Builders of small handling machines need a ready-made straight axis that moves a level load and survives beside machine tools. We sell through dealers, who stock the axis bare; the machine builder adds a servo motor. We need a covered linear axis module, delivered without motor, about 200 a year.

Swarf and coolant drips fall on it from above. It is not hosed down. Greasing must not mean opening the cover. Tool plates may be longer than the moving part, so nothing fixed may stand above their mounting face. The controller needs a signal at each end of travel and one for home.

We are a machining and sheet-metal shop. We cannot grind long parts, and tooling money for the whole product is €15,000.

| Target or limit | Value |
|---|---|
| Stroke | 1,200 mm |
| Payload, level | 40 kg, centre up to 100 mm above the mounting face |
| Speed | 350 mm/s |
| Thrust at the motor's rated torque | 340 N |
| Overrun at full speed, motor at peak | no damage |
| Length without motor | 1,850 mm at most |
| Width over everything | 175 mm at most |
| Underside to mounting face | 100 mm at most |
| Mass | 26 kg at most |
| Making cost | €1,400 at most |

Given interfaces:

- Motor: 400 W, 1.27 N·m rated, 3.8 N·m peak; 60 mm flange, 50 mm pilot, four M5 on a 70 mm circle, shaft 14 by 30 mm.
- Machine bed: flat, M6 T-nuts to DIN 508 for 8 mm slots, every 150 mm.
- Tool plates: M6 screws in two rows 128 mm apart, at 62 and 100 mm either side of the middle; an 8 mm centring sleeve in the middle of each row.
- Controller: 24 V, one M12 five-pole A-coded connector.

The designer's answer:

**What the brief loads**

1. The payload weighs 40 × 9.81 = 392 N. The harder case is the motor's peak. Through a 20 mm lead at about 90% efficiency, 3.8 N·m gives 2π × 3.8 × 0.9 / 0.02 = 1,070 N. I take 1,100 N for running; an overrun can exceed it.

**Turning 1.27 N·m into 340 N**

2. A belt on a 30 mm pulley gives 1.27 / 0.015 = 85 N, so it needs a 5:1 reducer. That costs money and length. A ball screw driven directly needs neither.

3. The lead is 20 mm. Thrust of 340 N then takes 340 × 0.02 / (2π × 0.9) = 1.20 N·m. A 40 mm lead would halve the thrust.

4. The screw is 20 mm across with a 17 mm root. Held firmly at one end and simply at the other, 1,522 mm apart, it whirls at about 1,390 rpm. Speed of 350 mm/s is 1,050 rpm, or 76% of that. A 16 mm screw with a root near 13 mm whirls at about 1,060 rpm and is out. A 10 mm lead would need 2,100 rpm and is out too.

5. Buckling does not govern. With at most 1,355 mm between nut and thrust bearing, buffers squeezed, even pinned ends carry π²EI/L² = 4.6 kN, against 2.0 kN in an overrun.

6. I take a rolled screw rather than a ground one, for cost.

**Keeping it under 100 mm tall**

7. One rail above the screw would stack the 28 mm guide on top of the nut housing. I put the screw between two size 15 rails, 78 mm apart. The mounting face then lies 90.5 mm above the underside.

8. Four runner blocks stand 160 mm apart along the stroke. Peak thrust acts 156.5 mm below the highest payload centre: 1,100 × 0.1565 = 172 N·m. That is 540 N per block, plus about 105 N of weight. With one block per rail, each would take 86 N·m within its own 61 mm length.

9. The screw axis and the rail seats share one height, 34 mm. Screw thrust therefore puts almost no tipping moment on the bearing blocks' feet.

**A cover that the carriage passes under**

10. Bellows take up length at both ends when folded. A steel band needs deflectors and wears. I use a rigid cover held only at its ends. The carriage runs beneath it and rises on each side as a ledge, which carries the tool plate's 128 mm rows.

11. The cover's flanks fall at 24° and run in grooves under the ledges, with 1.2 mm above them. The ledges stand 0.75 mm above the highest cover screw, so a flat tool plate of any length passes.

12. Over a 1,494 mm span the cover sags about 2.6 mm with free ends, and a fifth of that with clamped ends. Two acetal pads on the carriage, 0.3 mm below it, catch it.

**Straightness without long grinding**

13. The base is one 6063 extrusion, 140 mm wide. Both rail seats and both datum edges are cut in one setting. The rails are bought ground.

14. The bearing blocks must meet the nut's height. Each stands on two shims, 0.3 mm nominal. Open forks around dowels keep it square but let it slide 0.3 mm sideways into line.

15. Two 7202 angular contact bearings at the motor end take all thrust. A 6002 at the other end slides in its bore. Over a 30 K rise the aluminium outgrows the screw by 11 × 10⁻⁶ × 1,522 × 30 = 0.5 mm.

**The last 25 mm**

16. I size the overtravel for 390 mm/s, a little above the rating. The limit opens 2 mm past the stroke and 15 ms of reaction takes 6 mm. The payload, carriage and rotating parts act like about 68 kg, so braking at 340 N takes 68 × 0.39² / (2 × 340) = 15 mm. That makes 23 of the 25 mm.

17. Two polyurethane buffers, 18 by 25 mm, wait at each end. At an estimated modulus of 25 MPa a pair gives 510 N/mm. The overrun brings 5.2 J; with the motor still pushing at peak they squeeze about 7 mm, at 3.6 kN. They stand 10 mm proud, so 3 mm remain. The rotating parts, worth about 25 of the 68 kg and braked at 37 m/s², raise the screw's thrust for that instant to 1,070 + 25 × 37 = 2,000 N.

18. The base length follows: 1,200 + 2 × 25 + 224 for the carriage + 2 × 45 for blocks and buffers = 1,564 mm.

**Motor, signals and grease**

19. A housing and flange centre the motor on the thrust bearings' retainer. The 48 mm jaw coupling turns in a 56 mm bore. It is rated at 12 N·m against the 3.8 N·m peak. A 25 mm window shows its jaws.

20. Switches on the carriage would need a moving cable. Instead a magnet rides under it and three sensors sit in a slot outside the right wall. Their leads run in a duct below that slot to a junction box with the M12 plug.

21. Two side ports on the carriage take fluid grease, one for the nut and one for the four runner blocks. Milled channels under a lid share it out.

**Making, at 200 a year**

- Base, cover and carriage, 6063-T6: extruded. They alone get dies. The base and carriage carry 0.5 mm of stock on their seats.
- End plates, 5052-H32, 3 mm: laser-cut and bent, with relief gaps between the three flanges.
- Bearing blocks, nut housing, motor housing and flange, 6061-T6: milled from bar. The motor housing is bored through in one pass.
- Retainer and spacer, C45: turned. Ledge caps, acetal: milled. Cover pads, acetal: turned.
- Channel lid, 5052-H32, and shims, stainless 304: laser-cut.
- Bought: rails, runner blocks, screw with finished ends, bearings, buffers, coupling, sensors, junction box and grease elbows.

**Assembly and service**

1. Screw both rails down against their datum edges; slide on the runner blocks.
2. Build screw, nut housing and both bearing blocks on the bench. Measure heights, pick shims and lower the group in.
3. Screw the carriage to the left runner blocks, run it over the stroke, then screw down the right ones and the nut housing. Fit the channel lid.
4. Run the carriage up to each bearing block, let the block find its line and tighten it.
5. Fit end plates, motor housing, flange, junction box and sensors.
6. Slide the cover in from the end away from the motor and fit its eight screws. The coupling travels loose.

Greasing and sensor setting leave the cover on. Work on the carriage, guides or screw needs it drawn out endways, with about 1.6 m free beyond that end.

**Check against the brief**

| Target | Verdict |
|---|---|
| Stroke 1,200 mm | Met, with 25 mm beyond at each end |
| Payload 40 kg | Met; about 645 N on the worst runner block, where size 15 carries several kN |
| 350 mm/s | Met; 76% of whirling speed, where 80% is the usual limit, even without counting the nut's support |
| 340 N at 1.27 N·m | To be tested; only 0.07 N·m is left for seal and preload drag, and if they take more, the nut needs a lighter preload or the guides freer seals |
| Overrun | To be tested; the buffer modulus is an estimate |
| Length 1,850 mm | Met; 1,651 mm over screw heads and M12 plug |
| Width 175 mm | Met; 159 mm over the grease elbows |
| Height 100 mm | Met; 90.5 mm |
| Mass 26 kg | Met; the pieces add up to about 23.6 kg |
| Swarf and drips | To be tested; drops off the cover's edges fall into gutters outside the guides, but above the carriage they land on its deck, and the gutters still lack drain holes |
| €1,400 and €15,000 | Not costed; served by the rolled screw, three dies only and sheet end plates, but both sums need quotes before release |
| Nothing fixed above the mounting face | Met; 0.75 mm clear |
| Greasing with the cover on | Met; both ports are on the carriage's sides |
| End and home signals | To be tested; three sensors are fitted, but how far the magnet reaches them is an estimate |
| Given interfaces | Met in size: 50 mm pilot, four M5 on 70 mm, 14 mm coupling bore, 8.2 mm bed slots, M6 rows 128 mm apart with 8 mm sleeve holes, M12 five-pole plug |

Weak spots still open:

- Between cover edge and wall top a slot about 9 mm high stays open to the side. It does not keep out spray, and drops that cling to the cover's edge fall at the walls' inner rims, so some coolant gets in. The rims stand 59.5 mm from the middle and the runner blocks reach 39 + 17 = 56 mm, so the drops pass 3.5 mm outside the guides into gutters 7 mm below the rail seats, which spill past the rails' ends to the drain. They fill first, and swarf can block the 1 mm gap beside each bearing block, so the end plates must get drain holes at the gutters. Above the carriage they land on its flat deck instead; dripping coolant on the cover there must show whether what runs off spares the screw and guides. If not, the deck needs rims that lead it out to the gutters.
- Near mid-stroke the cover may rest on its pads, which then wear. They unscrew, but a running test must show how long they last.
- A T-nut bears on only 1.9 mm of each slot lip. An M6 8.8 screw at its full 9 kN would press 9,000 / (2 × 1.9 × 13) = 180 MPa, about the yield of 6063-T6, so a lower tightening torque must be worked out and given to the builder.
- The screw runs back under load, so upright use would need a motor with a brake.

design.py (build123d, millimetres) builds the pieces and their assembly, and ends with product, the parts list, where each made piece names the folder of its shop programs. Its other words: bodies: what moves as one, the first standing still; joins: how the copies of a body hold; joints: a tree, each at 0 in the pose drawn; flexible: thin and springy; stops: copies that meet at the end of a range; couples: gears, screws, belts and cables; cables: drawn only; order: each copy with the way it comes from, and how far; show: about six seconds of the product at work; part_of: the larger machine; carries: the load of its use; yearly: how many are made in a year; spec: the ratings, loads, sizes and flows of such a product; tools: tool points with their payload; unit: two parts of one bought reducer or screw. Part 1 of 2:

FILE: design.py
"""Covered ball-screw linear module, 1,200 mm stroke, as delivered: no motor, the coupling loose on the cover."""
from math import cos, dist, radians, sin, tan

from build123d import *

# x runs across, y along the stroke toward the motor end, z up from the middle of the underside.

# ---- Travel
STROKE = 1200
OVERTRAVEL = 25
LEAD = 20
CARRIAGE_Y = -589
AXIS_Z = 34

# ---- Threads and holes
PITCH = {3: 0.5, 4: 0.7, 5: 0.8, 6: 1}
CLEARANCE = {3: 3.4, 4: 4.5, 5: 5.5, 6: 6.6}
COUNTERBORE = {3: 6, 4: 7.5, 5: 9, 6: 11}
POINT = 0.3  # a 118 degree drill point, in diameters
LEAD_IN = 0.5
REAM_STOCK, REAM_SHORT = 0.2, 0.6
DOWEL_D, DOWEL_L = 4, 16
DOWEL_PRESS, DOWEL_SLIP = 3.98, 4.02
SCREWS = {  # standard, thread, length
    "Rail screw": ("ISO4762", 4, 20), "Foot screw": ("ISO4762", 6, 20), "Runner screw": ("ISO4762", 4, 10),
    "Housing screw": ("ISO4762", 5, 16), "Nut screw": ("ISO4762", 6, 20), "Retainer screw": ("ISO4762", 4, 12),
    "Ledge cap screw": ("ISO4762", 4, 16), "Pad screw": ("ISO4762", 3, 8), "Channel lid screw": ("ISO4762", 4, 10),
    "Motor housing screw": ("ISO4762", 5, 50), "Motor flange screw": ("ISO4762", 4, 12), "Junction box screw": ("ISO4762", 3, 20),
    "Lower plate screw": ("ISO14583", 6, 16), "Outer plate screw": ("ISO14583", 5, 16), "Inner plate screw": ("ISO14583", 4, 12),
    "Small cover screw": ("ISO 7380-2", 4, 12), "Large cover screw": ("ISO 7380-2", 5, 12),  # low heads, which stay under the ledges' tops
}

# ---- Base
WIDTH, BASE_L, WALL_H = 140, 1564, 66
HALF, END_Y = WIDTH / 2, BASE_L / 2
BASE_BOW = 0.5  # the profile is straightened sideways to this over its length, so that the nut runs clear in the trough
FLOOR_T, WALL_T = 5, 3.5
WALL_TOP_X = 59.5  # 3 clear of the carriage, for both profiles' tolerances and bow
TROUGH_X = 30.5
SEAT_Z, SEAT_STOCK = 34, 0.5
RIB_X, RIB_Z = 51, 37
GUTTER_Z, VOID_Z = 27, 22.5
SLOT_X, SLOT_MOUTH, SLOT_W, SLOT_LIP, SLOT_H = 39, 8.2, 14.5, 4.5, 11.5
SIDE_SLOT_Z, SIDE_MOUTH, SIDE_W, SIDE_LIP, SIDE_DEPTH = 9, 7, 10.4, 4.5, 10.7  # for accessories, on DIN 557 M6 square nuts
TRACK_Z, TRACK_MOUTH, TRACK_W, TRACK_LIP, TRACK_DEPTH = 51, 5.3, 6.5, 2, 5.5  # the usual T-slot for cylinder sensors, outside each wall
DUCT_Z, TRACK_BACK_T = 39.5, 2.5  # the track opens downward into a duct for the leads
LIP_X, TRACK_X = HALF - TRACK_LIP, HALF - TRACK_DEPTH
UPPER_ROW_Z = 61
END_THREADS = {5: (64, UPPER_ROW_Z), 6: (62.5, 20.5)}  # thread: x, z
END_THREAD_L = 15

# ---- Guides, size 15 to ISO 12090-1
RAIL_X, RAIL_W, RAIL_H, RAIL_L = 39, 15, 15, 1490
RAIL_PITCH, RAIL_HOLES, RAIL_SINK = 60, 25, 5.3
RAIL_CAP_T, PLUG_PRESS = 1.1, 0.04
RAIL_YS = [(k - (RAIL_HOLES - 1) / 2) * RAIL_PITCH for k in range(RAIL_HOLES)]
RAIL_SCREWS = [(x, y) for x in (-RAIL_X, RAIL_X) for y in RAIL_YS]
SEAT_X = RAIL_X + RAIL_W / 2  # two datum edges, cut in one setting; a spreader holds both rails against them while they are screwed down
RUNNER_W, RUNNER_L, RUNNER_H, RUNNER_HOLES, RUNNER_Y = 34, 61.4, 28, 26, 80
RUNNERS = [(x, y) for x in (-RAIL_X, RAIL_X) for y in (-RUNNER_Y, RUNNER_Y)]
RUNNER_PORT_Y = 23  # the top grease port, in the return cap
RUNNER_THREADS = [(i * RUNNER_HOLES / 2, j * RUNNER_HOLES / 2) for i in (-1, 1) for j in (-1, 1)]
RUNNER_SCREWS = [(x + dx, y + dy) for x, y in RUNNERS for dx, dy in RUNNER_THREADS]

# ---- Cover
COVER_Z, COVER_T, COVER_FLAT, FLANK, SLOPE = 87, 2.5, 76, 24.5, 24
COVER_L = BASE_L + 6  # straightened to 0.5, so that its edges run clear in the carriage's grooves
COVER_SCREWS = {4: (26.5, 7), 5: (22, 29)}  # thread: x, distance from the base's end

# ---- End plates
PLATE_T, BEND_R = 3.04, 3.2
FLANGE_Y, FLANGE_GAP = 14, 1.1  # the flanges under the cover, and the relief between them
BEND_DROP = COVER_T + PLATE_T + BEND_R
EAR_SCREW = (37, UPPER_ROW_Z)
NOTCH_MOUTH = 10  # over the base's T-slots
OPEN_HOLES = [(10.5, (0, 56.5)), (6.5, (-22, UPPER_ROW_Z)), (6.5, (22, UPPER_ROW_Z))]  # diameter, place
TRACK_NOTCH_PLAY = 1  # the far plate leaves track and duct open
DRAIN_Z, DRAIN_D = 8, 8

# ---- Bearing blocks
BLOCK_T, BLOCK_Z, KEEL_X, TOWER_X = 35, 5.5, 29, 31
BLOCK_TOP, BLOCK_PAD_L = COVER_Z - COVER_T, BLOCK_T + 1
FOOT_X, FOOT_H = 50, 10
SHIM_T, SHIM_INSET = 0.3, 0.5  # each block's pair is picked in steps of 0.02, to bring its bearing to the height of the nut
FOOT_Z = SEAT_Z + SHIM_T
EAR_X, EAR_T, EAR_Z, EAR_ROOT_R = 44, 11, 68, 5
REBATE_Y, BEND_CHAMFER = FLANGE_Y + 0.5, 2.2
FOOT_SCREWS = [(x, y) for x in (-RAIL_X, RAIL_X) for y in (17.5, 28.5)]
FOOT_DOWEL_X, FOOT_DOWEL_Y = 46, 23
FOOT_DOWELS = [(-FOOT_DOWEL_X, FOOT_DOWEL_Y), (FOOT_DOWEL_X, FOOT_DOWEL_Y)]
FORK_W, FORK_SET = 4.05, 0.3  # the dowels square each block and back up its screws; it slides across on them to be set to the nut
COVER_THREAD_L = {4: 8, 5: 11}
BUFFER_X, BUFFER_Z = 11.5, 62  # wholly on the carriage's keel, between the runner blocks
BUFFER_D, BUFFER_L, BUFFER_STUD = 18, 25, 8
BUFFER_RECESS_D, BUFFER_SINK, BUFFER_THREAD_L = 21.5, 15, 9.5  # with room to bulge
DRAIN_BORE_D, DRAIN_BORE_Z = 5, 9.5
JOURNAL_D = 15
IDLE_D, IDLE_W, IDLE_Y, IDLE_RING_D = 32, 9, 24, 20.4  # bearing 6002
THRUST_D, THRUST_W, THRUST_SINK, THRUST_RING_D, SHOULDER_D = 35, 11, 2, 22, 30  # bearings 7202, back to back
THRUST_DEPTH = THRUST_SINK + 2 * THRUST_W
BORE_PLAY, RING_GAP, IDLE_PRESS = 0.01, 0.2, 0.01  # H7 bores, k5 idle journal

# ---- Retainer, spacer, locknut and input shaft
COLLAR_D, COLLAR_T, CLAMP_GAP, SPIGOT_PLAY = 56, 9, 0.5, 0.04  # the gap outlasts the bearings' width tolerance
RETAINER_PCD, RETAINER_SINK, RETAINER_THREAD_L = 45, 4.5, 9
RETAINER_SCREWS = [(RETAINER_PCD / 2 * cos(radians(a)), RETAINER_PCD / 2 * sin(radians(a))) for a in (45, 135, 225, 315)]
SPACER_D, SPACER_BORE, SPACER_L = 21, 15.04, 11
LOCKNUT_D, LOCKNUT_L, LOCK_THREAD_L = 25, 8, 12
STUB_D, STUB_L = 12, 20  # h7
KEY_W, KEY_L, KEY_SINK, KEY_PRESS, HUB_KEY_SINK = 4, 10, 2.5, 0.03, 1.8  # DIN 6885, P9 in the shaft
THRUST_Y = END_Y - THRUST_DEPTH
LOCKNUT_Y = END_Y - THRUST_SINK + SPACER_L
STUB_Y = LOCKNUT_Y + LOCKNUT_L + 2  # the coupling's hub stops on this shoulder
KEY_Y = STUB_Y + 2 + KEY_L / 2
IDLE_SHOULDER_Y = -END_Y + IDLE_Y + IDLE_W
CLIP_GROOVE_D, CLIP_T = 14.3, 1  # DIN 471 for a 15 mm shaft

# ---- Ball screw and nut, 20 x 20, with flange holes to DIN 69051
SCREW_D, ROOT_D, BALL_TRACK_D, STARTS, TURNS = 20, 17, 3.3, 2, 74
NUT_D, NUT_L, NUT_FLANGE_D, NUT_FLANGE_T, NUT_FLATS, NUT_PCD = 36, 47, 58, 10, 44, 47
NUT_SCREWS = [(NUT_PCD / 2 * cos(radians(a)), NUT_PCD / 2 * sin(radians(a))) for a in (-45, 0, 45, 135, 180, 225)]
NUT_PORT_D, NUT_PORT_L = 6, 6  # the M6 grease port in the flange's upper flat

# ---- Carriage
CARRIAGE_L, LEDGE_Z, LEDGE_W = 224, 90.5, 12.5  # a tool plate on the ledges passes over the cover screws
LEDGE_X = HALF - LEDGE_W
LEDGE_ROW, LEDGE_YS = 64, (-100, -62, 62, 100)
LEDGE_THREAD_L, LEDGE_DRILL_L = 10, 11.5  # M6, ending above the cover's groove
LEDGE_THREADS = [(x, y) for x in (-LEDGE_ROW, LEDGE_ROW) for y in LEDGE_YS]
CENTRING_D, CENTRING_L = 8, 5  # H7, for a centring sleeve
WING_Z, GROOVE_X, GROOVE_PLAY, GROOVE_R = 67.5, 62, 1.2, 2
UNDER_Z = SEAT_Z + RUNNER_H
UNDER_X, DECK_Z, LAND_X = 56.5, 73.5, 52
KEEL_Z, DATUM_X = 52, RAIL_X - RUNNER_W / 2
SET_ROOM = 0.5  # the left runner blocks lie against the keel, the right ones find their place from their rail
DATUM_EDGES = (-DATUM_X, DATUM_X - SET_ROOM)
HEAD_SEAT_Z = 68
PORT_Y, PORT_Z, ELBOW_REACH = 54, 71, 6.5
PORTS = [(-1, PORT_Y), (1, -PORT_Y)]  # side, y
CAP_T, CAP_DROP, CAP_EDGE_Z, CAP_STEP, CAP_TAIL_X = 9, 0.5, 71, 2.5, 33
CAP_SCREWS, CAP_THREAD_L = [(x, 69.5) for x in (39, 50)], 8.5
PAD_D, PAD_Y, PAD_SINK, PAD_PLAY, PAD_FLOOR, PAD_CHAMFER, PAD_THREAD_L = 20, 90, 2, 0.3, 2.6, 1, 7
PADS = [(0, -PAD_Y), (0, PAD_Y)]
PAD_H = BLOCK_TOP - PAD_PLAY - DECK_Z + PAD_SINK
SEAT_PLAY = 0.1

# ---- Nut housing
HOUSING_W, HOUSING_L, HOUSING_Z, HOUSING_CORNER = 58, 50, 12, 9
HOUSING_SCREWS = [(x, y) for x in (-24, 24) for y in (-15, 15)]
HOUSING_DOWELS = [(-24, 0), (24, 0)]
HOUSING_THREAD_L, NUT_THREAD_L, HOUSING_DOWEL_L, DOWEL_HOLE_L = 12, 12, 11, 6
STEP_Y, STEP_Z = 21, 55.5  # under the carriage's pad for the nut's seal
HOUSING_GAP = (-HOUSING_L / 2 - 1, STEP_Y + 1)  # where the keel is cut away
NUT_PAD_Y, NUT_PAD_Z = 44, AXIS_Z + NUT_FLATS / 2 + 0.3

# ---- Grease ways
# The left port feeds the nut, the right one the four runner blocks through four legs of equal length.
# The elbows take fluid grease (NLGI 00) from a lubricator, at about 2 bar for each metre of tube; for a grease gun, M5 nipples take their place.
PORT_THREAD_L, PORT_DRILL_L, ELBOW_STUD, PASSAGE_D = 5.2, 6.5, 4, 2.5
CHANNEL_W, CHANNEL_H, RISER_X, RISER_D, RISER_L = 3.2, 2, 45.5, 3, 4.2
PORT_L = HALF - RISER_X
OUTLET_Y, TRUNK_X, TRUNK_Y = RUNNER_Y - RUNNER_PORT_Y, 11, 44
OUTLETS = [(x, y) for x in (-RAIL_X, RAIL_X) for y in (-OUTLET_Y, OUTLET_Y)]
NUT_OUTLET = (0, (HOUSING_L + NUT_FLANGE_T) / 2)
RISERS = [(side * RISER_X, y) for side, y in PORTS]
CHANNELS = [
    [RISERS[0], (-RISER_X, NUT_OUTLET[1]), NUT_OUTLET],
    [RISERS[1], (RISER_X, 0), (TRUNK_X, 0)],
    [(0, -OUTLET_Y), (0, -TRUNK_Y), (TRUNK_X, -TRUNK_Y), (TRUNK_X, TRUNK_Y), (0, TRUNK_Y), (0, OUTLET_Y)],
    OUTLETS[::2], OUTLETS[1::2]]
LID_W, LID_L, LID_R = 102, 124, 4  # bedded on anaerobic flange sealant
LID_SCREWS = [(0, 0), *((i * x, j * y) for x, y in ((37, 15), (27, 47)) for i in (-1, 1) for j in (-1, 1))]
SEAL_D, SEAL_CORD, SEAL_SINK = 5.5, 1.5, 1.2  # O-rings in the runner blocks' ports, squeezed 20%
NUT_SEAL_D, NUT_SEAL_CORD = 10, 2  # O-ring on the nut's flange, squeezed 25%

# ---- Sensors
MAGNET_X, MAGNET_W, MAGNET_L, MAGNET_H, MAGNET_SLOT_W = 51.5, 5, 40, 3, 5.6  # long enough to hold a limit open into the buffers
SENSOR_L, SENSOR_H, SENSOR_PLAY, SET_SCREW_Y, SET_SCREW_L = 29, 5.1, 0.2, -9, 5  # each slides in the right track, and is set from outside
LIMIT_Y, HOME_GAP = STROKE / 2 + 26, 60  # a sensor switches within 24 of the magnet's middle, so a limit opens 2 past the stroke's end
SENSOR_YS = (-LIMIT_Y, HOME_GAP - LIMIT_Y, LIMIT_Y)  # limit, home, limit
SENSOR_TOP = TRACK_LIP - SENSOR_PLAY / 2
CABLE_D, CABLE_DROP_L, LOOP_Z, LOOP_STEP, LOOP_R = 2.6, 28, 47, 5, 9
BOX_L, BOX_W, BOX_T, BOX_Y, BOX_Z = 60, 22, 18, 33, 21  # the junction box, on the motor housing's right side
BOX_SCREWS, BOX_SINK = [(-25.5, 7), (25.5, 7)], 4
SOCKETS, SOCKET_D, SOCKET_L = [(x, 0) for x in (-10, 3, 16)], 8, 6  # M8 x 1, three poles
POLES = [(0, 1.7), (-1.7, -0.5), (1.7, -0.5)]  # they fit one way only
PLUG_REACH, PLUG_TAIL = 12.5, 16
OUTPUT_D, OUTPUT_L = 12, 13  # M12 x 1, five poles, A-coded

# ---- Motor housing and flange for a 60 mm servo
MOUNT_W, MOUNT_H, MOUNT_L, MOUNT_CORNER = 70, 63, 64.5, 9  # with its hub flush on a 30 mm motor shaft, the spider has 0.5 of end play
MOUNT_SCREWS = [(x, z) for x in (-24, 24) for z in (-23.5, 23.5)]
MOUNT_GRIP, MOUNT_THREAD_L = 38, 11
FLANGE_T, FLANGE_SPIGOT, FLANGE_PLAY, FLANGE_SINK, FLANGE_THREAD_L = 10, 3, 0.1, 4.5, 8.5
FLANGE_SCREWS = [(x, z) for x in (-29.5, 29.5) for z in (-13, 13)]
MOTOR_PILOT_D, MOTOR_PCD = 50, 70  # H7 pilot and 4 x M5
MOTOR_THREADS = [(MOTOR_PCD / 2 * cos(radians(a)), MOTOR_PCD / 2 * sin(radians(a))) for a in (45, 135, 225, 315)]
MOUNT_Y = END_Y + PLATE_T
WINDOW_D, WINDOW_Y, WINDOW_PLUG_L = 25, 37, 3.3  # over the coupling's jaws
BOX_THREADS = [(AXIS_Z - BOX_Z - up, BOX_Y + along) for along, up in BOX_SCREWS]

# ---- Coupling
COUPLING_D, COUPLING_H, HUB_L, COUPLING_PCD, COUPLING_AT = 48, 42, 14, 34, (12, -655)
COUPLING_TURN, BUSH_D = 20, 7.5
JAWS, JAW_ANGLE, HUB_SINK, BUSH_L, SPIDER_D, MOTOR_SHAFT_D = 4, 27, 4, 4, 22, 14
HUB_SCREWS = PolarLocations(COUPLING_PCD / 2, JAWS, 270 / JAWS).locations

LOW = (Align.CENTER, Align.CENTER, Align.MIN)
HIGH = (Align.CENTER, Align.CENTER, Align.MAX)
FRONT = (Align.CENTER, Align.MIN, Align.MIN)
UP, DOWN, NEAR, FAR, LEFT, RIGHT = (0, 0, 1), (0, 0, -1), (0, -1, 0), (0, 1, 0), (-1, 0, 0), (1, 0, 0)


# ---------------------------------------------------------------- Outlines, as corners (x, z) or (x, z, radius)

def both_sides(half):
    return half + [(-x, *rest) for x, *rest in reversed(half)]


def on_flank(along, below):
    """The point so far down the cover's right flank from its crease, and so far beneath its top."""
    s = radians(SLOPE)
    return COVER_FLAT / 2 + along * cos(s) - below * sin(s), COVER_Z - along * sin(s) - below * cos(s)


def crease(below):
    return COVER_FLAT / 2 - below * tan(radians(SLOPE / 2)), COVER_Z - below


def groove_roof(x):
    return x, COVER_Z + GROOVE_PLAY / cos(radians(SLOPE)) - (x - COVER_FLAT / 2) * tan(radians(SLOPE))


def slotted_corner(mouth_w, r=0.5):
    """The lower right corner of base and end plates, with its two T-slots."""
    mouth, cavity, side_mouth, side_cavity = mouth_w / 2, SLOT_W / 2, SIDE_MOUTH / 2, SIDE_W / 2
    below = [(-mouth, 0), (-mouth, SLOT_LIP), (-cavity, SLOT_LIP), (-cavity, SLOT_H)]
    beside = [(0, -side_mouth), (SIDE_LIP, -side_mouth), (SIDE_LIP, -side_cavity), (SIDE_DEPTH, -side_cavity)]
    return [*((SLOT_X + x, z, r) for x, z in below), *((SLOT_X - x, z, r) for x, z in reversed(below)), (HALF, 0, 1.5),
            *((HALF - x, SIDE_SLOT_Z + z, r) for x, z in beside), *((HALF - x, SIDE_SLOT_Z - z, r) for x, z in reversed(beside))]


INNER_X, BACK_X = HALF - WALL_T, TRACK_X - TRACK_BACK_T
RIB_IN_X = SEAT_X - SEAT_STOCK - BASE_BOW  # both datum edges clean up over the whole length
TRACK = [(HALF, TRACK_Z - TRACK_MOUTH / 2, 0.4), (LIP_X, TRACK_Z - TRACK_MOUTH / 2, 0.25), (LIP_X, DUCT_Z, 0.5), (TRACK_X, DUCT_Z, 0.5),
         (TRACK_X, TRACK_Z + TRACK_W / 2, 0.4), (LIP_X, TRACK_Z + TRACK_W / 2, 0.25), (LIP_X, TRACK_Z + TRACK_MOUTH / 2, 0.25), (HALF, TRACK_Z + TRACK_MOUTH / 2, 0.4)]
BASE_OUTLINE = both_sides([
    *slotted_corner(SLOT_MOUTH), *TRACK, (HALF, WALL_H, 1), (WALL_TOP_X, WALL_H, 1), (WALL_TOP_X, 56, 1), (BACK_X, 53.5, 2), (BACK_X, 37.5, 2), (INNER_X, 34.5, 2),
    (INNER_X, GUTTER_Z, 0.5), (RIB_X, GUTTER_Z, 0.4), (RIB_X, RIB_Z, 0.5), (RIB_IN_X, RIB_Z), (RIB_IN_X, SEAT_Z + SEAT_STOCK),
    (TROUGH_X, SEAT_Z + SEAT_STOCK), (TROUGH_X, 20, 4), (TROUGH_X - 1, 14, 4), (TROUGH_X - 1, FLOOR_T, 0.5)])
BASE_VOID = [(34, 14, 1), (49, 14, 2), (49, 3.5, 1), (56.5, 3.5, 1), (56.5, VOID_Z, 1), (34, VOID_Z, 1)]
BASE_VOIDS = [[(side * x, z, r) for x, z, r in BASE_VOID] for side in (-1, 1)]

COVER_OUTLINE = both_sides([(*crease(COVER_T), 1), (*on_flank(FLANK, COVER_T), 0.5), (*on_flank(FLANK, 0), 0.5), (*crease(0), 1)])

PLATE_SHOULDER = [(HALF, WALL_H, 1), (62, WALL_H, 1), (*on_flank(FLANK, BEND_DROP + 1), 0.5)]
TRACK_NOTCH = [(HALF, DUCT_Z - TRACK_NOTCH_PLAY, 1), (TRACK_X - TRACK_NOTCH_PLAY, DUCT_Z - TRACK_NOTCH_PLAY, 1),
               (TRACK_X - TRACK_NOTCH_PLAY, TRACK_Z + TRACK_W / 2 + TRACK_NOTCH_PLAY, 1), (HALF, TRACK_Z + TRACK_W / 2 + TRACK_NOTCH_PLAY, 1)]
NEAR_PLATE_SIDE = [*slotted_corner(NOTCH_MOUTH), *PLATE_SHOULDER]
FAR_PLATE_SIDE = [*slotted_corner(NOTCH_MOUTH), *TRACK_NOTCH, *PLATE_SHOULDER]

SHIM_OUTLINE = [(TROUGH_X + SHIM_INSET, SHIM_INSET, 1), (FOOT_X, SHIM_INSET, 1), (FOOT_X, BLOCK_T - SHIM_INSET, 1), (TROUGH_X + SHIM_INSET, BLOCK_T - SHIM_INSET, 1)]
SHIM_HOLES = [*((CLEARANCE[6], place) for place in FOOT_SCREWS[2:]), (CLEARANCE[4], FOOT_DOWELS[1])]

LID_OUTLINE = both_sides([(LID_W / 2, -LID_L / 2, LID_R), (LID_W / 2, LID_L / 2, LID_R)])
LID_HOLES = [(CLEARANCE[4], place) for place in LID_SCREWS]

GROOVE = [groove_roof(LEDGE_X), (*groove_roof(GROOVE_X), GROOVE_R), (GROOVE_X, DECK_Z, GROOVE_R)]
CARRIAGE_OUTLINE = both_sides([
    (DATUM_X + SEAT_STOCK, KEEL_Z), (DATUM_X + SEAT_STOCK, UNDER_Z - SEAT_STOCK),
    (UNDER_X, UNDER_Z - SEAT_STOCK), (UNDER_X, WING_Z, 0.5), (HALF, WING_Z, 0.5), (HALF, LEDGE_Z + SEAT_STOCK), (LEDGE_X, LEDGE_Z + SEAT_STOCK),
    (*GROOVE[0], 0.5), *GROOVE[1:], (LAND_X, DECK_Z), (LAND_X, DECK_Z + SEAT_STOCK)])

CAP_OUTLINE = [(CAP_TAIL_X, UNDER_Z + CAP_DROP, 1), (UNDER_X - CAP_DROP, UNDER_Z + CAP_DROP, 1), (UNDER_X - CAP_DROP, WING_Z, 1.7),
               (HALF - CAP_STEP, WING_Z, 0.5), (HALF - CAP_STEP, CAP_EDGE_Z, 1.7), (HALF, CAP_EDGE_Z, 0.5), (HALF, LEDGE_Z - CAP_DROP, 0.5),
               (LEDGE_X + CAP_DROP, LEDGE_Z - CAP_DROP, 0.5), (*groove_roof(LEDGE_X + CAP_DROP), 0.5), *GROOVE[1:], (CAP_TAIL_X, DECK_Z, 1)]

HOUSING_OUTLINE = both_sides([(HOUSING_W / 2 - HOUSING_CORNER, HOUSING_Z), (HOUSING_W / 2, HOUSING_Z + HOUSING_CORNER), (HOUSING_W / 2, UNDER_Z)])

MOUNT_OUTLINE = both_sides([(MOUNT_W / 2 - MOUNT_CORNER, -MOUNT_H / 2), (MOUNT_W / 2, MOUNT_CORNER - MOUNT_H / 2),
                            (MOUNT_W / 2, MOUNT_H / 2 - MOUNT_CORNER), (MOUNT_W / 2 - MOUNT_CORNER, MOUNT_H / 2)])

RAIL_OUTLINE = both_sides([(7, 0), (RAIL_W / 2, 0.5), (RAIL_W / 2, 4), (5.3, 6.2), (5.3, 8.5), (RAIL_W / 2, 10.7), (RAIL_W / 2, 12.8), (5.3, RAIL_H)])


def shape(corners):
    with BuildSketch() as sketch:
        Polygon(*[c[:2] for c in corners], align=None)
        for radius in sorted({c[2] for c in corners if len(c) > 2}):
            spots = [c[:2] for c in corners if c[2:] == (radius,)]
            fillet([v for v in sketch.vertices() if any(dist((v.X, v.Y), spot) < 0.001 for spot in spots)], radius)
    return sketch.sketch


def pair(x, other):
    return [(-x, other), (x, other)]


def at_both_ends(points):
    """Places (x, distance from the base's end) as places on the base."""
    return [(x, end * (END_Y - y)) for end in (-1, 1) for x, y in points]


def about_axis(points):
    return [(x, AXIS_Z + z) for x, z in points]


# ---------------------------------------------------------------- Holes

def facing(way, point):
    return Plane(point, x_dir=(0, 1, 0) if way[0] else (1, 0, 0), z_dir=way).location


def on_z(z, points, way=UP):
    return [facing(way, (x, y, z)) for x, y in points]


def on_y(y, points, way=NEAR):
    return [facing(way, (x, y, z)) for x, z in points]


def on_x(x, points, way=RIGHT):
    return [facing(way, (x, y, z)) for y, z in points]


def turned(profile):
    """A body of revolution about z, from its (radius, z) corners."""
    with BuildPart() as body:
        with BuildSketch(Plane.XZ):
            Polygon(*profile, align=None)
        revolve(axis=Axis.Z)
    return body.part


def core(size):
    return round(size - PITCH[size], 1)


def drill_depth(size, thread):
    return thread + 3 * PITCH[size]


def drilled(d, depth):
    return turned([(0, 0), (d / 2, 0), (d / 2, -depth), (0, -depth - POINT * d)])


def tapped(size, thread, depth=None):
    r, depth = core(size) / 2, depth or drill_depth(size, thread)
    return turned([(0, 0), (size / 2, 0), (size / 2, -thread), (r, -thread), (r, -depth), (0, -depth - POINT * 2 * r)])


def pilot(d):
    return round(d - REAM_STOCK, 1)


def reamed(d, depth):
    r, end = pilot(d) / 2, depth + REAM_SHORT
    return turned([(0, 0), (d / 2, 0), (d / 2, -depth), (r, -depth), (r, -end), (0, -end - POINT * 2 * r)])


def plain(d, depth):
    return turned([(0, 0), (d / 2, 0), (d / 2, -depth), (0, -depth)])


def seat(d, depth):
    return turned([(0, 0), (d / 2 + LEAD_IN, 0), (d / 2, -LEAD_IN), (d / 2, -depth), (0, -depth)])


def sunk(size, sink, depth):
    head, shank = COUNTERBORE[size] / 2, CLEARANCE[size] / 2
    return turned([(0, 0), (head, 0), (head, -sink), (shank, -sink), (shank, -depth), (0, -depth)])


def cut(hole, places):
    with Locations(*places):
        add(hole, mode=Mode.SUBTRACT)


# ---------------------------------------------------------------- Made pieces

def make_base():
    with BuildPart() as base:
        with BuildSketch(Plane.XZ):
            add(shape(BASE_OUTLINE))
            for void in BASE_VOIDS:
                add(shape(void), mode=Mode.SUBTRACT)
        extrude(amount=END_Y, both=True)
        # Rail seats with their datum edges, and pads for the bearing blocks
        with Locations((0, 0, SEAT_Z)):
            Box(2 * SEAT_X, BASE_L, RIB_Z - SEAT_Z, align=LOW, mode=Mode.SUBTRACT)
        with Locations((0, -END_Y, SEAT_Z), (0, END_Y, SEAT_Z)):
            Box(2 * RIB_X + 2, 2 * BLOCK_PAD_L, RIB_Z - SEAT_Z, align=LOW, mode=Mode.SUBTRACT)
        deck = SEAT_Z - VOID_Z + 1
        cut(plain(4, deck), on_z(SEAT_Z, RAIL_SCREWS))
        cut(plain(6, deck), on_z(SEAT_Z, at_both_ends(FOOT_SCREWS)))
        cut(drilled(DOWEL_PRESS, DOWEL_L / 2), on_z(SEAT_Z, at_both_ends(FOOT_DOWELS)))
        for size, place in END_THREADS.items():
            cut(tapped(size, END_THREAD_L), on_y(-END_Y, pair(*place)) + on_y(END_Y, pair(*place), FAR))
    return base.part


def make_cover():
    with BuildPart() as cover:
        with BuildSketch(Plane.XZ):
            add(shape(COVER_OUTLINE))
        extrude(amount=COVER_L / 2, both=True)
        for size, place in COVER_SCREWS.items():
            cut(plain(CLEARANCE[size], COVER_T), on_z(COVER_Z, at_both_ends(pair(*place))))
    return cover.part


PLATE_HOLES = [*((CLEARANCE[size], p) for size, place in END_THREADS.items() for p in pair(*place)), *((CLEARANCE[4], p) for p in pair(*EAR_SCREW))]
NEAR_PLATE_HOLES = [*PLATE_HOLES, *OPEN_HOLES, (DRAIN_D, (0, DRAIN_Z))]
FAR_PLATE_HOLES = [*PLATE_HOLES, (COLLAR_D + 1, (0, AXIS_Z)), *((CLEARANCE[5], p) for p in about_axis(MOUNT_SCREWS))]
TOP_BEND_END = (crease(BEND_DROP)[0] - FLANGE_GAP, crease(BEND_DROP)[1])
FLANK_BEND = (on_flank(FLANGE_GAP, BEND_DROP), on_flank(FLANK, BEND_DROP))
BEND_LINES = [((-TOP_BEND_END[0], TOP_BEND_END[1]), TOP_BEND_END), FLANK_BEND, tuple((-x, z) for x, z in reversed(FLANK_BEND))]


def end_plate(side, holes):
    """Its inner face lies at y = 0; three flanges turn in under the cover."""
    with BuildPart() as plate:
        with BuildSketch(Plane.XZ):
            add(shape(both_sides([*side, *reversed(FLANK_BEND), TOP_BEND_END])))
            for d, place in holes:
                with Locations(place):
                    Circle(d / 2, mode=Mode.SUBTRACT)
        extrude(amount=PLATE_T)
        for (x0, z0), (x1, z1) in BEND_LINES:
            line = Vector(x1 - x0, 0, z1 - z0)
            with BuildSketch(Plane((x0, 0, z0), x_dir=FAR, z_dir=line)):
                with BuildLine():
                    outer = CenterArc((BEND_R, 0), BEND_R + PLATE_T, 90, 90)
                    inner = CenterArc((BEND_R, 0), BEND_R, 90, 90)
                    Polyline(outer @ 0, (FLANGE_Y, BEND_R + PLATE_T), (FLANGE_Y, BEND_R), inner @ 0)
                    Line(inner @ 1, outer @ 1)
                make_face()
            extrude(amount=line.length)
        cut(plain(CLEARANCE[4], PLATE_T), on_z(BLOCK_TOP, pair(*COVER_SCREWS[4])))
    return plate.part


def make_near_plate():
    return end_plate(NEAR_PLATE_SIDE, NEAR_PLATE_HOLES)


def make_far_plate():
    return end_plate(FAR_PLATE_SIDE, FAR_PLATE_HOLES)


def flat_piece(outline, holes, thickness):
    with BuildPart() as piece:
        with BuildSketch():
            add(shape(outline))
            for d, place in holes:
                with Locations(place):
                    Circle(d / 2, mode=Mode.SUBTRACT)
        extrude(amount=thickness)
    return piece.part


def make_foot_shim():
    return flat_piece(SHIM_OUTLINE, SHIM_HOLES, SHIM_T)


def make_channel_lid():
    return flat_piece(LID_OUTLINE, LID_HOLES, PLATE_T)


def bearing_block():
    """What both blocks share. The outer face lies at y = 0."""
    with BuildPart() as block:
        with Locations((0, 0, BLOCK_Z)):
            Box(2 * KEEL_X, BLOCK_T, FOOT_Z - BLOCK_Z, align=FRONT)
        with Locations((0, 0, FOOT_Z)):
            Box(2 * FOOT_X, BLOCK_T, FOOT_H - SHIM_T, align=FRONT)
            Box(2 * EAR_X, EAR_T, EAR_Z - FOOT_Z, align=FRONT)
            Box(2 * TOWER_X, BLOCK_T, BLOCK_TOP - FOOT_Z, align=FRONT)
        with BuildSketch(Plane.XY.offset(SEAT_Z + FOOT_H)):  # the cutter's radius between ear and tower
            for side in (-1, 1):
                with Locations((side * (TOWER_X + EAR_ROOT_R / 2), EAR_T + EAR_ROOT_R / 2)):
                    Rectangle(EAR_ROOT_R, EAR_ROOT_R)
                with Locations((side * (TOWER_X + EAR_ROOT_R), EAR_T + EAR_ROOT_R)):
                    Circle(EAR_ROOT_R, mode=Mode.SUBTRACT)
        extrude(amount=EAR_Z - SEAT_Z - FOOT_H)
        # Rebate for the end plate's flange, chamfered to clear its bend
        with Locations((0, 0, BLOCK_TOP - PLATE_T)):
            Box(2 * TOWER_X, REBATE_Y, PLATE_T, align=FRONT, mode=Mode.SUBTRACT)
        chamfer(block.edges().filter_by(Axis.X).group_by(Axis.Y)[0].sort_by(Axis.Z)[-1], BEND_CHAMFER)
        cut(plain(CLEARANCE[6], FOOT_H), on_z(SEAT_Z + FOOT_H, FOOT_SCREWS))
        with BuildSketch(Plane.XY.offset(SEAT_Z)):
            with Locations(*pair(FOOT_X, FOOT_DOWEL_Y)):
                SlotCenterToCenter(2 * (FOOT_X - FOOT_DOWEL_X + FORK_SET), FORK_W)
        extrude(amount=FOOT_H, mode=Mode.SUBTRACT)
        cut(tapped(4, COVER_THREAD_L[4]), on_z(BLOCK_TOP - PLATE_T, pair(*COVER_SCREWS[4])))
        cut(tapped(5, COVER_THREAD_L[5]), on_z(BLOCK_TOP, pair(*COVER_SCREWS[5])))
        cut(plain(4, EAR_T + EAR_ROOT_R), on_y(0, pair(*EAR_SCREW)))
        cut(plain(BUFFER_RECESS_D, BUFFER_SINK), on_y(BLOCK_T, pair(BUFFER_X, BUFFER_Z), FAR))
        cut(tapped(5, BUFFER_THREAD_L), on_y(BLOCK_T - BUFFER_SINK, pair(BUFFER_X, BUFFER_Z), FAR))
    return block.part


def make_idle_block():
    with BuildPart() as block:
        add(bearing_block())
        cut(seat(IDLE_D + 2 * BORE_PLAY, BLOCK_T), on_y(BLOCK_T, [(0, AXIS_Z)], FAR))
        cut(plain(DRAIN_BORE_D, BLOCK_T), on_y(0, [(0, DRAIN_BORE_Z)]))
    return block.part


def make_drive_block():
    with BuildPart() as block:
        add(bearing_block())
        cut(seat(THRUST_D + BORE_PLAY, THRUST_DEPTH), on_y(0, [(0, AXIS_Z)]))
        cut(plain(SHOULDER_D, BLOCK_T), on_y(0, [(0, AXIS_Z)]))
        cut(tapped(4, RETAINER_THREAD_L), on_y(0, about_axis(RETAINER_SCREWS)))
        cut(tapped(5, MOUNT_THREAD_L), on_y(0, about_axis(MOUNT_SCREWS)))
    return block.part


def make_carriage():
    deck, keel, sink = DECK_Z - UNDER_Z, UNDER_Z - KEEL_Z, DECK_Z - HEAD_SEAT_Z
    with BuildPart() as carriage:
        with BuildSketch(Plane.XZ):
            add(shape(CARRIAGE_OUTLINE))
        extrude(amount=CARRIAGE_L / 2, both=True)
        # Ledge tops, deck, runner seats with their datum edges, seat of the nut housing, pad over the nut's flange
        with Locations((0, 0, LEDGE_Z)):
            Box(WIDTH, CARRIAGE_L, SEAT_STOCK, align=LOW, mode=Mode.SUBTRACT)
        with Locations((0, 0, DECK_Z)):
            Box(2 * LAND_X, CARRIAGE_L, SEAT_STOCK, align=LOW, mode=Mode.SUBTRACT)
        with Locations((DATUM_EDGES[0] - HALF / 2, 0, UNDER_Z), (DATUM_EDGES[1] + HALF / 2, 0, UNDER_Z)):
            Box(HALF, CARRIAGE_L, keel, align=HIGH, mode=Mode.SUBTRACT)
        with Locations((0, HOUSING_GAP[0], KEEL_Z)):
            Box(WIDTH, HOUSING_GAP[1] - HOUSING_GAP[0], keel, align=FRONT, mode=Mode.SUBTRACT)
            Box(WIDTH, NUT_PAD_Y - HOUSING_GAP[0], NUT_PAD_Z - KEEL_Z, align=FRONT, mode=Mode.SUBTRACT)
        cut(sunk(4, sink, deck), on_z(DECK_Z, RUNNER_SCREWS))
        cut(sunk(5, sink, deck), on_z(DECK_Z, HOUSING_SCREWS))
        cut(reamed(DOWEL_SLIP, DOWEL_HOLE_L), on_z(UNDER_Z, HOUSING_DOWELS, DOWN))
        cut(plain(PAD_D + SEAT_PLAY, PAD_SINK), on_z(DECK_Z, PADS))
        cut(tapped(3, PAD_THREAD_L), on_z(DECK_Z - PAD_SINK, PADS))
        cut(tapped(6, LEDGE_THREAD_L, LEDGE_DRILL_L), on_z(LEDGE_Z, LEDGE_THREADS))
        cut(reamed(CENTRING_D, CENTRING_L), on_z(LEDGE_Z, pair(LEDGE_ROW, 0)))
        cut(tapped(4, CAP_THREAD_L), CAP_SEATS)
        with BuildSketch(Plane.XY.offset(UNDER_Z)):
            with Locations((MAGNET_X, 0)):
                SlotCenterToCenter(MAGNET_L, MAGNET_SLOT_W, rotation=90)
        extrude(amount=MAGNET_H, mode=Mode.SUBTRACT)
        # Grease ways: side ports, risers, channels under the lid, outlets
        cut(tapped(5, PORT_THREAD_L, PORT_DRILL_L), PORT_SEATS)
        cut(drilled(PASSAGE_D, PORT_L), PORT_SEATS)
        cut(drilled(RISER_D, RISER_L), on_z(DECK_Z, RISERS))
        with BuildSketch(Plane.XY.offset(DECK_Z)):
            for channel in CHANNELS:
                for start, end in zip(channel, channel[1:]):
                    SlotCenterPoint((Vector(start) + Vector(end)) / 2, end, CHANNEL_W)
        extrude(amount=-CHANNEL_H, mode=Mode.SUBTRACT)
        cut(plain(PASSAGE_D, DECK_Z - NUT_PAD_Z), on_z(DECK_Z, [*OUTLETS, NUT_OUTLET]))
        cut(plain(NUT_SEAL_D, SEAL_SINK), on_z(NUT_PAD_Z, [NUT_OUTLET], DOWN))
        cut(plain(4, deck), on_z(DECK_Z, LID_SCREWS))
    return carriage.part


def make_ledge_cap():
    with BuildPart() as cap:
        with BuildSketch(Plane.XZ):
            add(shape(CAP_OUTLINE))
            with Locations(*CAP_SCREWS):
                Circle(CLEARANCE[4] / 2, mode=Mode.SUBTRACT)
        extrude(amount=CAP_T / 2, both=True)
    return cap.part


def make_nut_housing():
    with BuildPart() as housing:
        with BuildSketch(Plane.XZ):
            add(shape(HOUSING_OUTLINE))
        extrude(amount=HOUSING_L / 2, both=True)
        cut(seat(NUT_D + 2 * BORE_PLAY, HOUSING_L), on_y(HOUSING_L / 2, [(0, AXIS_Z)], FAR))
        cut(tapped(6, NUT_THREAD_L), on_y(HOUSING_L / 2, about_axis(NUT_SCREWS), FAR))
        cut(tapped(5, HOUSING_THREAD_L), on_z(UNDER_Z, HOUSING_SCREWS))
        cut(reamed(DOWEL_PRESS, HOUSING_DOWEL_L), on_z(UNDER_Z, HOUSING_DOWELS))
        with Locations((0, STEP_Y, STEP_Z)):
            Box(HOUSING_W, HOUSING_L / 2 - STEP_Y, UNDER_Z - STEP_Z, align=FRONT, mode=Mode.SUBTRACT)
    return housing.part


def make_retainer():
    """Its spigot presses the outer rings at z = 0; its flange centres the motor housing."""
    spigot, top = THRUST_SINK + CLAMP_GAP, THRUST_SINK + CLAMP_GAP + COLLAR_T
    with BuildPart() as retainer:
        Cylinder((THRUST_D - SPIGOT_PLAY) / 2, spigot, align=LOW)
        with Locations((0, 0, spigot)):
            Cylinder((COLLAR_D - SPIGOT_PLAY) / 2, COLLAR_T, align=LOW)
        rims = retainer.edges().filter_by(GeomType.CIRCLE).group_by(Axis.Z)
        chamfer(rims[0] + rims[-1], LEAD_IN)
        cut(plain(SHOULDER_D, top), on_z(top, [(0, 0)]))
        cut(sunk(4, RETAINER_SINK, COLLAR_T), on_z(top, RETAINER_SCREWS))
    return retainer.part


def make_spacer():
    with BuildPart() as spacer:
        Cylinder(SPACER_D / 2, SPACER_L, align=LOW)
        Hole(SPACER_BORE / 2)
        chamfer(spacer.edges().filter_by(GeomType.CIRCLE), LEAD_IN)
    return spacer.part


def make_cover_pad():
    with BuildPart() as pad:
        Cylinder(PAD_D / 2, PAD_H, align=LOW)
        chamfer(pad.edges().sort_by(Axis.Z)[-1], PAD_CHAMFER)
        cut(sunk(3, PAD_H - PAD_FLOOR, PAD_H), on_z(PAD_H, [(0, 0)]))
    return pad.part


def make_motor_housing():
    """Along z from the face that lies on the far plate; -y is its top. The coupling's jaws are lined up and checked through the window."""
    with BuildPart() as housing:
        with BuildSketch():
            add(shape(MOUNT_OUTLINE))
        extrude(amount=MOUNT_L)
        cut(seat(COLLAR_D, MOUNT_L), on_z(0, [(0, 0)], DOWN) + on_z(MOUNT_L, [(0, 0)]))
        cut(sunk(5, MOUNT_L - MOUNT_GRIP, MOUNT_L), on_z(MOUNT_L, MOUNT_SCREWS))
        cut(tapped(4, FLANGE_THREAD_L), on_z(MOUNT_L, FLANGE_SCREWS))
        cut(plain(WINDOW_D, MOUNT_H / 2), on_y(-MOUNT_H / 2, [(0, WINDOW_Y)]))
        cut(plain(3, MOUNT_W / 2), on_x(MOUNT_W / 2, BOX_THREADS))
    return housing.part


def make_motor_flange():
    with BuildPart() as flange:
        with BuildSketch():
            add(shape(MOUNT_OUTLINE))
        extrude(amount=FLANGE_T)
        Cylinder((COLLAR_D - FLANGE_PLAY) / 2, FLANGE_SPIGOT, align=HIGH)
        chamfer(flange.edges().sort_by(Axis.Z)[0], LEAD_IN)
        cut(seat(MOTOR_PILOT_D, FLANGE_T + FLANGE_SPIGOT), on_z(FLANGE_T, [(0, 0)]))
        cut(sunk(4, FLANGE_SINK, FLANGE_T), on_z(FLANGE_T, FLANGE_SCREWS))
        cut(plain(5, FLANGE_T), on_z(FLANGE_T, MOTOR_THREADS))
    return flange.part


# ---------------------------------------------------------------- Bought pieces

def make_rail():
    with BuildPart() as rail:
        with BuildSketch(Plane.XZ):
            add(shape(RAIL_OUTLINE))
        extrude(amount=RAIL_L / 2, both=True)
        cut(sunk(4, RAIL_SINK, RAIL_H), on_z(RAIL_H, [(0, y) for y in RAIL_YS]))
    return rail.part


def make_runner_block():
    skirt, steel_l, cap_l, thread_l = 4.3, 39.4, 57.4, 5
    with BuildPart() as runner:
        for inset, length in ((0, steel_l), (0.4, cap_l), (0.9, RUNNER_L)):  # steel body, return caps, seals
            with BuildSketch(Plane.XZ) as face:
                with Locations((0, (skirt + RUNNER_H) / 2)):
                    Rectangle(RUNNER_W - 2 * inset, RUNNER_H - skirt - 2 * inset)
                chamfer(face.vertices(), 0.6)
            extrude(amount=length / 2, both=True)
        with BuildSketch(Plane.XZ):
            add(shape(RAIL_OUTLINE))
            offset(amount=0.05, kind=Kind.INTERSECTION)
        extrude(amount=RUNNER_L / 2, both=True, mode=Mode.SUBTRACT)
        cut(plain(4, thread_l), on_z(RUNNER_H, RUNNER_THREADS))
        ports = on_z(RUNNER_H, [(0, -RUNNER_PORT_Y), (0, RUNNER_PORT_Y)])
        cut(plain(PASSAGE_D, thread_l), ports)
        cut(plain(SEAL_D, SEAL_SINK), ports)
    return runner.part


def make_ball_screw():
    """Two right-handed ball tracks between the finished ends; along z, which is the module's y."""
    journal, tight, clip_y = JOURNAL_D / 2, (JOURNAL_D + IDLE_PRESS) / 2, IDLE_SHOULDER_Y - IDLE_W
    start, groove_y, end = clip_y - 4, clip_y - CLIP_T - 0.1, STUB_Y + STUB_L
    track, collar_y = (ROOT_D + BALL_TRACK_D) / 2, IDLE_SHOULDER_Y + TURNS * LEAD
    idle_end = turned([(0, start), (journal - LEAD_IN, start), (journal, start + LEAD_IN), (journal, groove_y), (CLIP_GROOVE_D / 2, groove_y),
                       (CLIP_GROOVE_D / 2, clip_y), (tight, clip_y), (tight, IDLE_SHOULDER_Y), (0, IDLE_SHOULDER_Y)])
    with BuildPart() as drive_end:
        add(turned([(0, collar_y), (SCREW_D / 2, collar_y), (SCREW_D / 2, THRUST_Y), (journal, THRUST_Y), (journal, STUB_Y - LEAD_IN), (journal - LEAD_IN, STUB_Y),
                    (STUB_D / 2, STUB_Y), (STUB_D / 2, end - LEAD_IN), (STUB_D / 2 - LEAD_IN, end), (0, end)]))
        with BuildSketch(Plane.XZ.offset(STUB_D / 2 - KEY_SINK)):
            with Locations((0, KEY_Y)):
                SlotOverall(KEY_L, KEY_W - KEY_PRESS, rotation=90)
        extrude(amount=KEY_W, mode=Mode.SUBTRACT)
    with BuildPart() as ball_track:
        with BuildLine() as path:
            Helix(LEAD, LEAD, track)
        with BuildSketch(Plane.XZ):
            with Locations((track, 0)):
                Circle(BALL_TRACK_D / 2)
        sweep(path=path.line, is_frenet=True)
    with BuildPart() as one_lead:
        Cylinder(SCREW_D / 2, LEAD, rotation=(0, 0, 90), align=LOW)
        cut(ball_track.part, [Pos(0, 0, k * LEAD / STARTS) for k in range(-STARTS, STARTS + 1)])
    leads = [Pos(0, 0, IDLE_SHOULDER_Y + k * LEAD) * one_lead.solid() for k in range(TURNS)]
    return idle_end.solid().fuse(*leads, drive_end.solid(), glue=True)


def make_ball_nut():
    """The flange's seating face lies at z = 0."""
    with BuildPart() as nut:
        with BuildSketch():
            Circle(NUT_FLANGE_D / 2)
            Rectangle(NUT_FLANGE_D, NUT_FLATS, mode=Mode.INTERSECT)
            with Locations(*NUT_SCREWS):
                Circle(CLEARANCE[6] / 2, mode=Mode.SUBTRACT)
        extrude(amount=NUT_FLANGE_T)
        Cylinder(NUT_D / 2, NUT_L, align=HIGH)
        chamfer(nut.edges().sort_by(Axis.Z)[0], LEAD_IN)
        Hole(SCREW_D / 2 + 0.1)
        cut(plain(SCREW_D + 8, 1), on_z(NUT_FLANGE_T, [(0, 0)]) + on_z(-NUT_L, [(0, 0)], DOWN))  # wipers
        port = on_y(-NUT_FLATS / 2, [(0, NUT_FLANGE_T / 2)])
        cut(plain(NUT_PORT_D, NUT_PORT_L), port)
        cut(plain(PASSAGE_D, NUT_FLATS / 2), port)
    return nut.part


def make_ring(bore, outside, width):
    with BuildPart() as ring:
        Cylinder(outside / 2, width, align=LOW)
        Hole(bore / 2)
        chamfer(ring.edges().filter_by(GeomType.CIRCLE), 0.3)
    return ring.part


def make_locknut():
    with BuildPart() as nut:
        add(make_ring(JOURNAL_D, LOCKNUT_D, LOCKNUT_L))
        with PolarLocations(LOCKNUT_D / 2, 4):
            Box(4, 4, LOCKNUT_L, align=LOW, mode=Mode.SUBTRACT)
    return nut.part


def make_circlip():
    with BuildPart() as clip:
        with BuildSketch():
            with Locations((0, -0.5)):
                Circle(CLIP_GROOVE_D / 2 + 1.7)
            with Locations((0, CLIP_GROOVE_D / 2 + 1.5)):
                RectangleRounded(9, 4.5, 1.5)
                with GridLocations(5, 1, 2, 1):
                    Circle(0.85, mode=Mode.SUBTRACT)
                Rectangle(1.5, 8, mode=Mode.SUBTRACT)
            Circle(CLIP_GROOVE_D / 2, mode=Mode.SUBTRACT)
        extrude(amount=CLIP_T)
    return clip.part


def make_key():
    with BuildPart() as key:
        with BuildSketch():
            SlotOverall(KEY_L, KEY_W, rotation=90)
        extrude(amount=KEY_W)
    return key.part


def make_buffer():
    with BuildPart() as buffer:
        Cylinder(BUFFER_D / 2, BUFFER_L, align=LOW)
        fillet(buffer.edges().sort_by(Axis.Z)[-1], 1.5)
        Cylinder(2.5, BUFFER_STUD, align=HIGH)
    return buffer.part


def make_elbow():
    """Its stud points to -z, its tube socket to +y."""
    reach, d = ELBOW_REACH, 5.8
    with BuildPart() as elbow:
        Cylinder(2.5, ELBOW_STUD, align=HIGH)
        with BuildSketch():
            RegularPolygon(3.5, 6, major_radius=False)
        extrude(amount=2.5)
        Cylinder(d / 2 - 0.2, reach, align=LOW)
        with BuildSketch(Plane.XY.offset(reach)):  # body, neck and release ring
            Polygon((0, -d / 2), (d / 2 - 1, -d / 2), (d / 2, 1 - d / 2), (d / 2, 6.3), (2.2, 6.3), (2.2, 7.2), (d / 2 + 0.1, 7.2), (d / 2 + 0.1, 8.5),
                    (1.5, 8.5), (1.5, 0), (0, 0), align=None)
        revolve(axis=Axis((0, 0, reach), FAR))
        cut(plain(2, reach + ELBOW_STUD + 1), on_z(reach + 1, [(0, 0)]))
    return elbow.part


def make_o_ring(outside, cord):
    with BuildPart() as seal:
        Torus((outside - cord) / 2, cord / 2)
    return seal.part


def make_rail_cap():
    with BuildPart() as cap:
        Cylinder((COUNTERBORE[4] + PLUG_PRESS) / 2, RAIL_CAP_T, align=HIGH)
    return cap.part


def make_window_plug():
    """Its rim bears at z = 0."""
    r = (WINDOW_D + PLUG_PRESS) / 2
    return turned([(0, 0), (r - 1.2, 0), (r - 1.2, -WINDOW_PLUG_L), (r - LEAD_IN, -WINDOW_PLUG_L), (r, LEAD_IN - WINDOW_PLUG_L), (r, 0), (r + 1.5, 0), (r + 1.5, 0.7), (r + 1, 1.2), (0, 1.2)])


def make_sensor():
    """Its shoulders bear under the track's lips at z = 0; its lead leaves toward +x."""
    neck, shoulder = (TRACK_MOUTH - SENSOR_PLAY) / 2, (TRACK_W - SENSOR_PLAY) / 2
    with BuildPart() as sensor:
        with BuildSketch(Plane.YZ):
            add(shape(both_sides([(shoulder, SENSOR_TOP - SENSOR_H, 0.5), (shoulder, 0, 0.2), (neck, 0), (neck, SENSOR_TOP, 0.4)])))
        extrude(amount=SENSOR_L / 2, both=True)
        cut(plain(3, SENSOR_H), on_z(SENSOR_TOP, [(SET_SCREW_Y, 0)]))
    return sensor.part

def make_plug():
    """An angled plug, moulded on its lead. Its ring nut bears at z = 0, its lead leaves toward +y."""
    with BuildPart() as plug:
        add(turned([(0, 0), (3, 0), (3, -SOCKET_L), (SOCKET_D / 2, -SOCKET_L), (SOCKET_D / 2, 0), (4.8, 0), (4.8, 6), (4, 6), (4, PLUG_REACH), (0, PLUG_REACH)]))
        with Locations(*POLES):
            Cylinder(0.5, SOCKET_L - 1, align=HIGH)
        with BuildSketch(Plane.XY.offset(PLUG_REACH)):  # body and bend relief
            Polygon((0, -4.5), (3.5, -4.5), (4.5, -3.5), (4.5, 8), (2.5, PLUG_TAIL), (0, PLUG_TAIL), align=None)
        revolve(axis=Axis((0, 0, PLUG_REACH), FAR))
    return plug.part


def make_junction_box():
    """Its back lies at z = 0, its M12 plug points to +x."""
    with BuildPart() as box:
        Box(BOX_L, BOX_W, BOX_T, align=LOW)
        chamfer(box.edges().filter_by(Axis.Z), 1)
        cut(sunk(3, BOX_SINK, BOX_T), on_z(BOX_T, BOX_SCREWS))
        with BuildSketch(Plane.XY.offset(BOX_T)):
            with Locations(*SOCKETS):
                Circle(SOCKET_D / 2)
                Circle(2.9, mode=Mode.SUBTRACT)
                with Locations(*POLES):
                    Circle(0.55)
        extrude(amount=-SOCKET_L - 1, mode=Mode.SUBTRACT)
        with Locations(*on_x(BOX_L / 2, [(0, BOX_T / 2)])):
            add(turned([(0, 0), (OUTPUT_D / 2, 0), (OUTPUT_D / 2, OUTPUT_L), (4.2, OUTPUT_L), (4.2, 4), (0, 4)]))
            with Locations((0, 0, 4)):
                Cylinder(0.5, 6, align=LOW)
                with PolarLocations(2.5, 4, 45):
                    Cylinder(0.5, 6, align=LOW)
                with Locations((4, 0)):
                    Box(1.6, 1.4, 8, align=LOW)  # A-coding key
    return box.part


def sectors(outside, angle, count, start):
    with BuildSketch() as sketch:
        with PolarLocations(0, count, start):
            Polygon((0, 0), *[(outside, k * outside * tan(radians(angle / 2))) for k in (-1, 1)], align=None)
        Circle(outside / 2, mode=Mode.INTERSECT)
        Circle(SPIDER_D / 2, mode=Mode.SUBTRACT)
    return sketch.sketch


def make_coupling_hub(bore, keyed=False):
    """A clamping-ring hub, tightened from between its jaws before the halves meet; its outer face lies at z = 0."""
    with BuildPart() as hub:
        add(make_ring(bore, COUPLING_D, HUB_L))
        with BuildSketch(Plane.XY.offset(HUB_L)):
            add(sectors(COUPLING_D - 0.6, JAW_ANGLE, JAWS, 90 / JAWS))
        extrude(amount=COUPLING_H - 2 * HUB_L - 1)
        with BuildSketch(Plane.XY.offset(HUB_L / 2)):  # seam of the clamping ring
            Circle(COUPLING_D / 2)
            Circle(COUPLING_D / 2 - 1.5, mode=Mode.SUBTRACT)
        extrude(amount=0.8, mode=Mode.SUBTRACT)
        cut(sunk(4, HUB_SINK, HUB_L), [Pos(0, 0, HUB_L) * place for place in HUB_SCREWS])
        cut(plain(BUSH_D, BUSH_L), [Pos(0, 0, BUSH_L) * place for place in HUB_SCREWS])
        if keyed:
            Box(KEY_W, bore / 2 + HUB_KEY_SINK, HUB_L, align=FRONT, mode=Mode.SUBTRACT)
    return hub.part


def make_coupling_spider():
    with BuildPart() as spider:
        with BuildSketch():
            add(sectors(COUPLING_D - 1.5, 180 / JAWS - JAW_ANGLE, 2 * JAWS, 0))
            Circle(SPIDER_D / 2)
            Circle(SPIDER_D / 2 - 3.5, mode=Mode.SUBTRACT)
        extrude(amount=COUPLING_H - 2 * HUB_L)
    return spider.part


def shank(size, length):
    tip = 0.12 * size
    return [(0, -length), (size / 2 - tip, -length), (size / 2, tip - length), (size / 2, 0)]


def make_cap_screw(size, length):
    """ISO 4762."""
    head, key = {3: (5.5, 2.5), 4: (7, 3), 5: (8.5, 4), 6: (10, 5)}[size]
    with BuildPart() as screw:
        add(turned([*shank(size, length), (head / 2, 0), (head / 2, 0.9 * size), (head / 2 - 0.1 * size, size), (0, size)]))
        with BuildSketch(Plane.XY.offset(size)):
            RegularPolygon(key / 2, 6, major_radius=False)
        extrude(amount=-0.55 * size, mode=Mode.SUBTRACT)
    return screw.part


def make_pan_screw(size, length):
    """ISO 14583, with a hexalobular socket."""
    head, height, socket = {3: (5.6, 2.4, 2.8), 4: (8, 3.1, 3.9), 5: (9.5, 3.7, 4.5), 6: (12, 4.6, 5.6)}[size]
    with BuildPart() as screw:
        with BuildSketch(Plane.XZ):
            with BuildLine():
                Polyline((socket / 2 + 0.2, height), (0, height), *shank(size, length), (head / 2, 0), (head / 2, 0.3 * height))
                RadiusArc((head / 2, 0.3 * height), (socket / 2 + 0.2, height), -0.36 * head)
            make_face()
        revolve(axis=Axis.Z)
        with BuildSketch(Plane.XY.offset(height)):
            Circle(socket / 2)
            with PolarLocations(0.55 * socket, 6):
                Circle(0.19 * socket, mode=Mode.SUBTRACT)
        extrude(amount=-0.55 * height, mode=Mode.SUBTRACT)
    return screw.part


def make_button_screw(size, length):
    """ISO 7380-2, with a collar."""
    collar, collar_t, dome, height, key = {4: (9.4, 0.8, 7.2, 2.2, 2.5), 5: (11.8, 1, 8.8, 2.75, 3)}[size]
    crown = (0.7 * key, height)
    with BuildPart() as screw:
        with BuildSketch(Plane.XZ):
            with BuildLine():
                Polyline(crown, (0, height), *shank(size, length), (collar / 2, 0), (collar / 2, 0.6 * collar_t), (dome / 2, collar_t))
                RadiusArc((dome / 2, collar_t), crown, -0.5 * dome)
            make_face()
        revolve(axis=Axis.Z)
        with BuildSketch(Plane.XY.offset(height)):
            RegularPolygon(key / 2, 6, major_radius=False)
        extrude(amount=-0.7 * height, mode=Mode.SUBTRACT)
    return screw.part


def make_set_screw(size, length):
    """ISO 4026."""
    with BuildPart() as screw:
        add(turned([*shank(size, length), (0, 0)]))
        with BuildSketch():
            RegularPolygon(size / 4, 6, major_radius=False)
        extrude(amount=-2, mode=Mode.SUBTRACT)
    return screw.part


def make_dowel():
    return turned([(0, 0), (DOWEL_D / 2 - 0.4, 0), (DOWEL_D / 2, 0.4), (DOWEL_D / 2, DOWEL_L - 0.4), (DOWEL_D / 2 - 0.4, DOWEL_L), (0, DOWEL_L)])


def make_magnet():
    with BuildPart() as magnet:
        Box(MAGNET_W, MAGNET_L, MAGNET_H, align=LOW)
        chamfer(magnet.edges().filter_by(Axis.Y), 0.2)
    return magnet.part


# ---------------------------------------------------------------- Assembly

CAP_SEATS = [place for way in (NEAR, FAR) for x, z in CAP_SCREWS for place in on_y(way[1] * CARRIAGE_L / 2, pair(x, z), way)]
PORT_SEATS = [facing((side, 0, 0), (side * HALF, y, PORT_Z)) for side, y in PORTS]

if __name__ == "__main__":
    ends = [Pos(0, -END_Y), Pos(0, END_Y) * Rot(0, 0, 180)]
    near, far = ends
    slide = Pos(0, CARRIAGE_Y)
    coupling = Pos(*COUPLING_AT, COVER_Z) * Rot(0, 0, COUPLING_TURN)
    hubs = [coupling, coupling * Pos(0, 0, COUPLING_H) * Rot(180, 0, 0)]

    def on_axis(y):
        return facing(FAR, (0, y, AXIS_Z))

    def copied(piece, places, frames=(Pos(),)):
        return [frame * place * piece for frame in frames for place in places]

    makers = {"ISO4762": make_cap_screw, "ISO14583": make_pan_screw, "ISO 7380-2": make_button_screw}
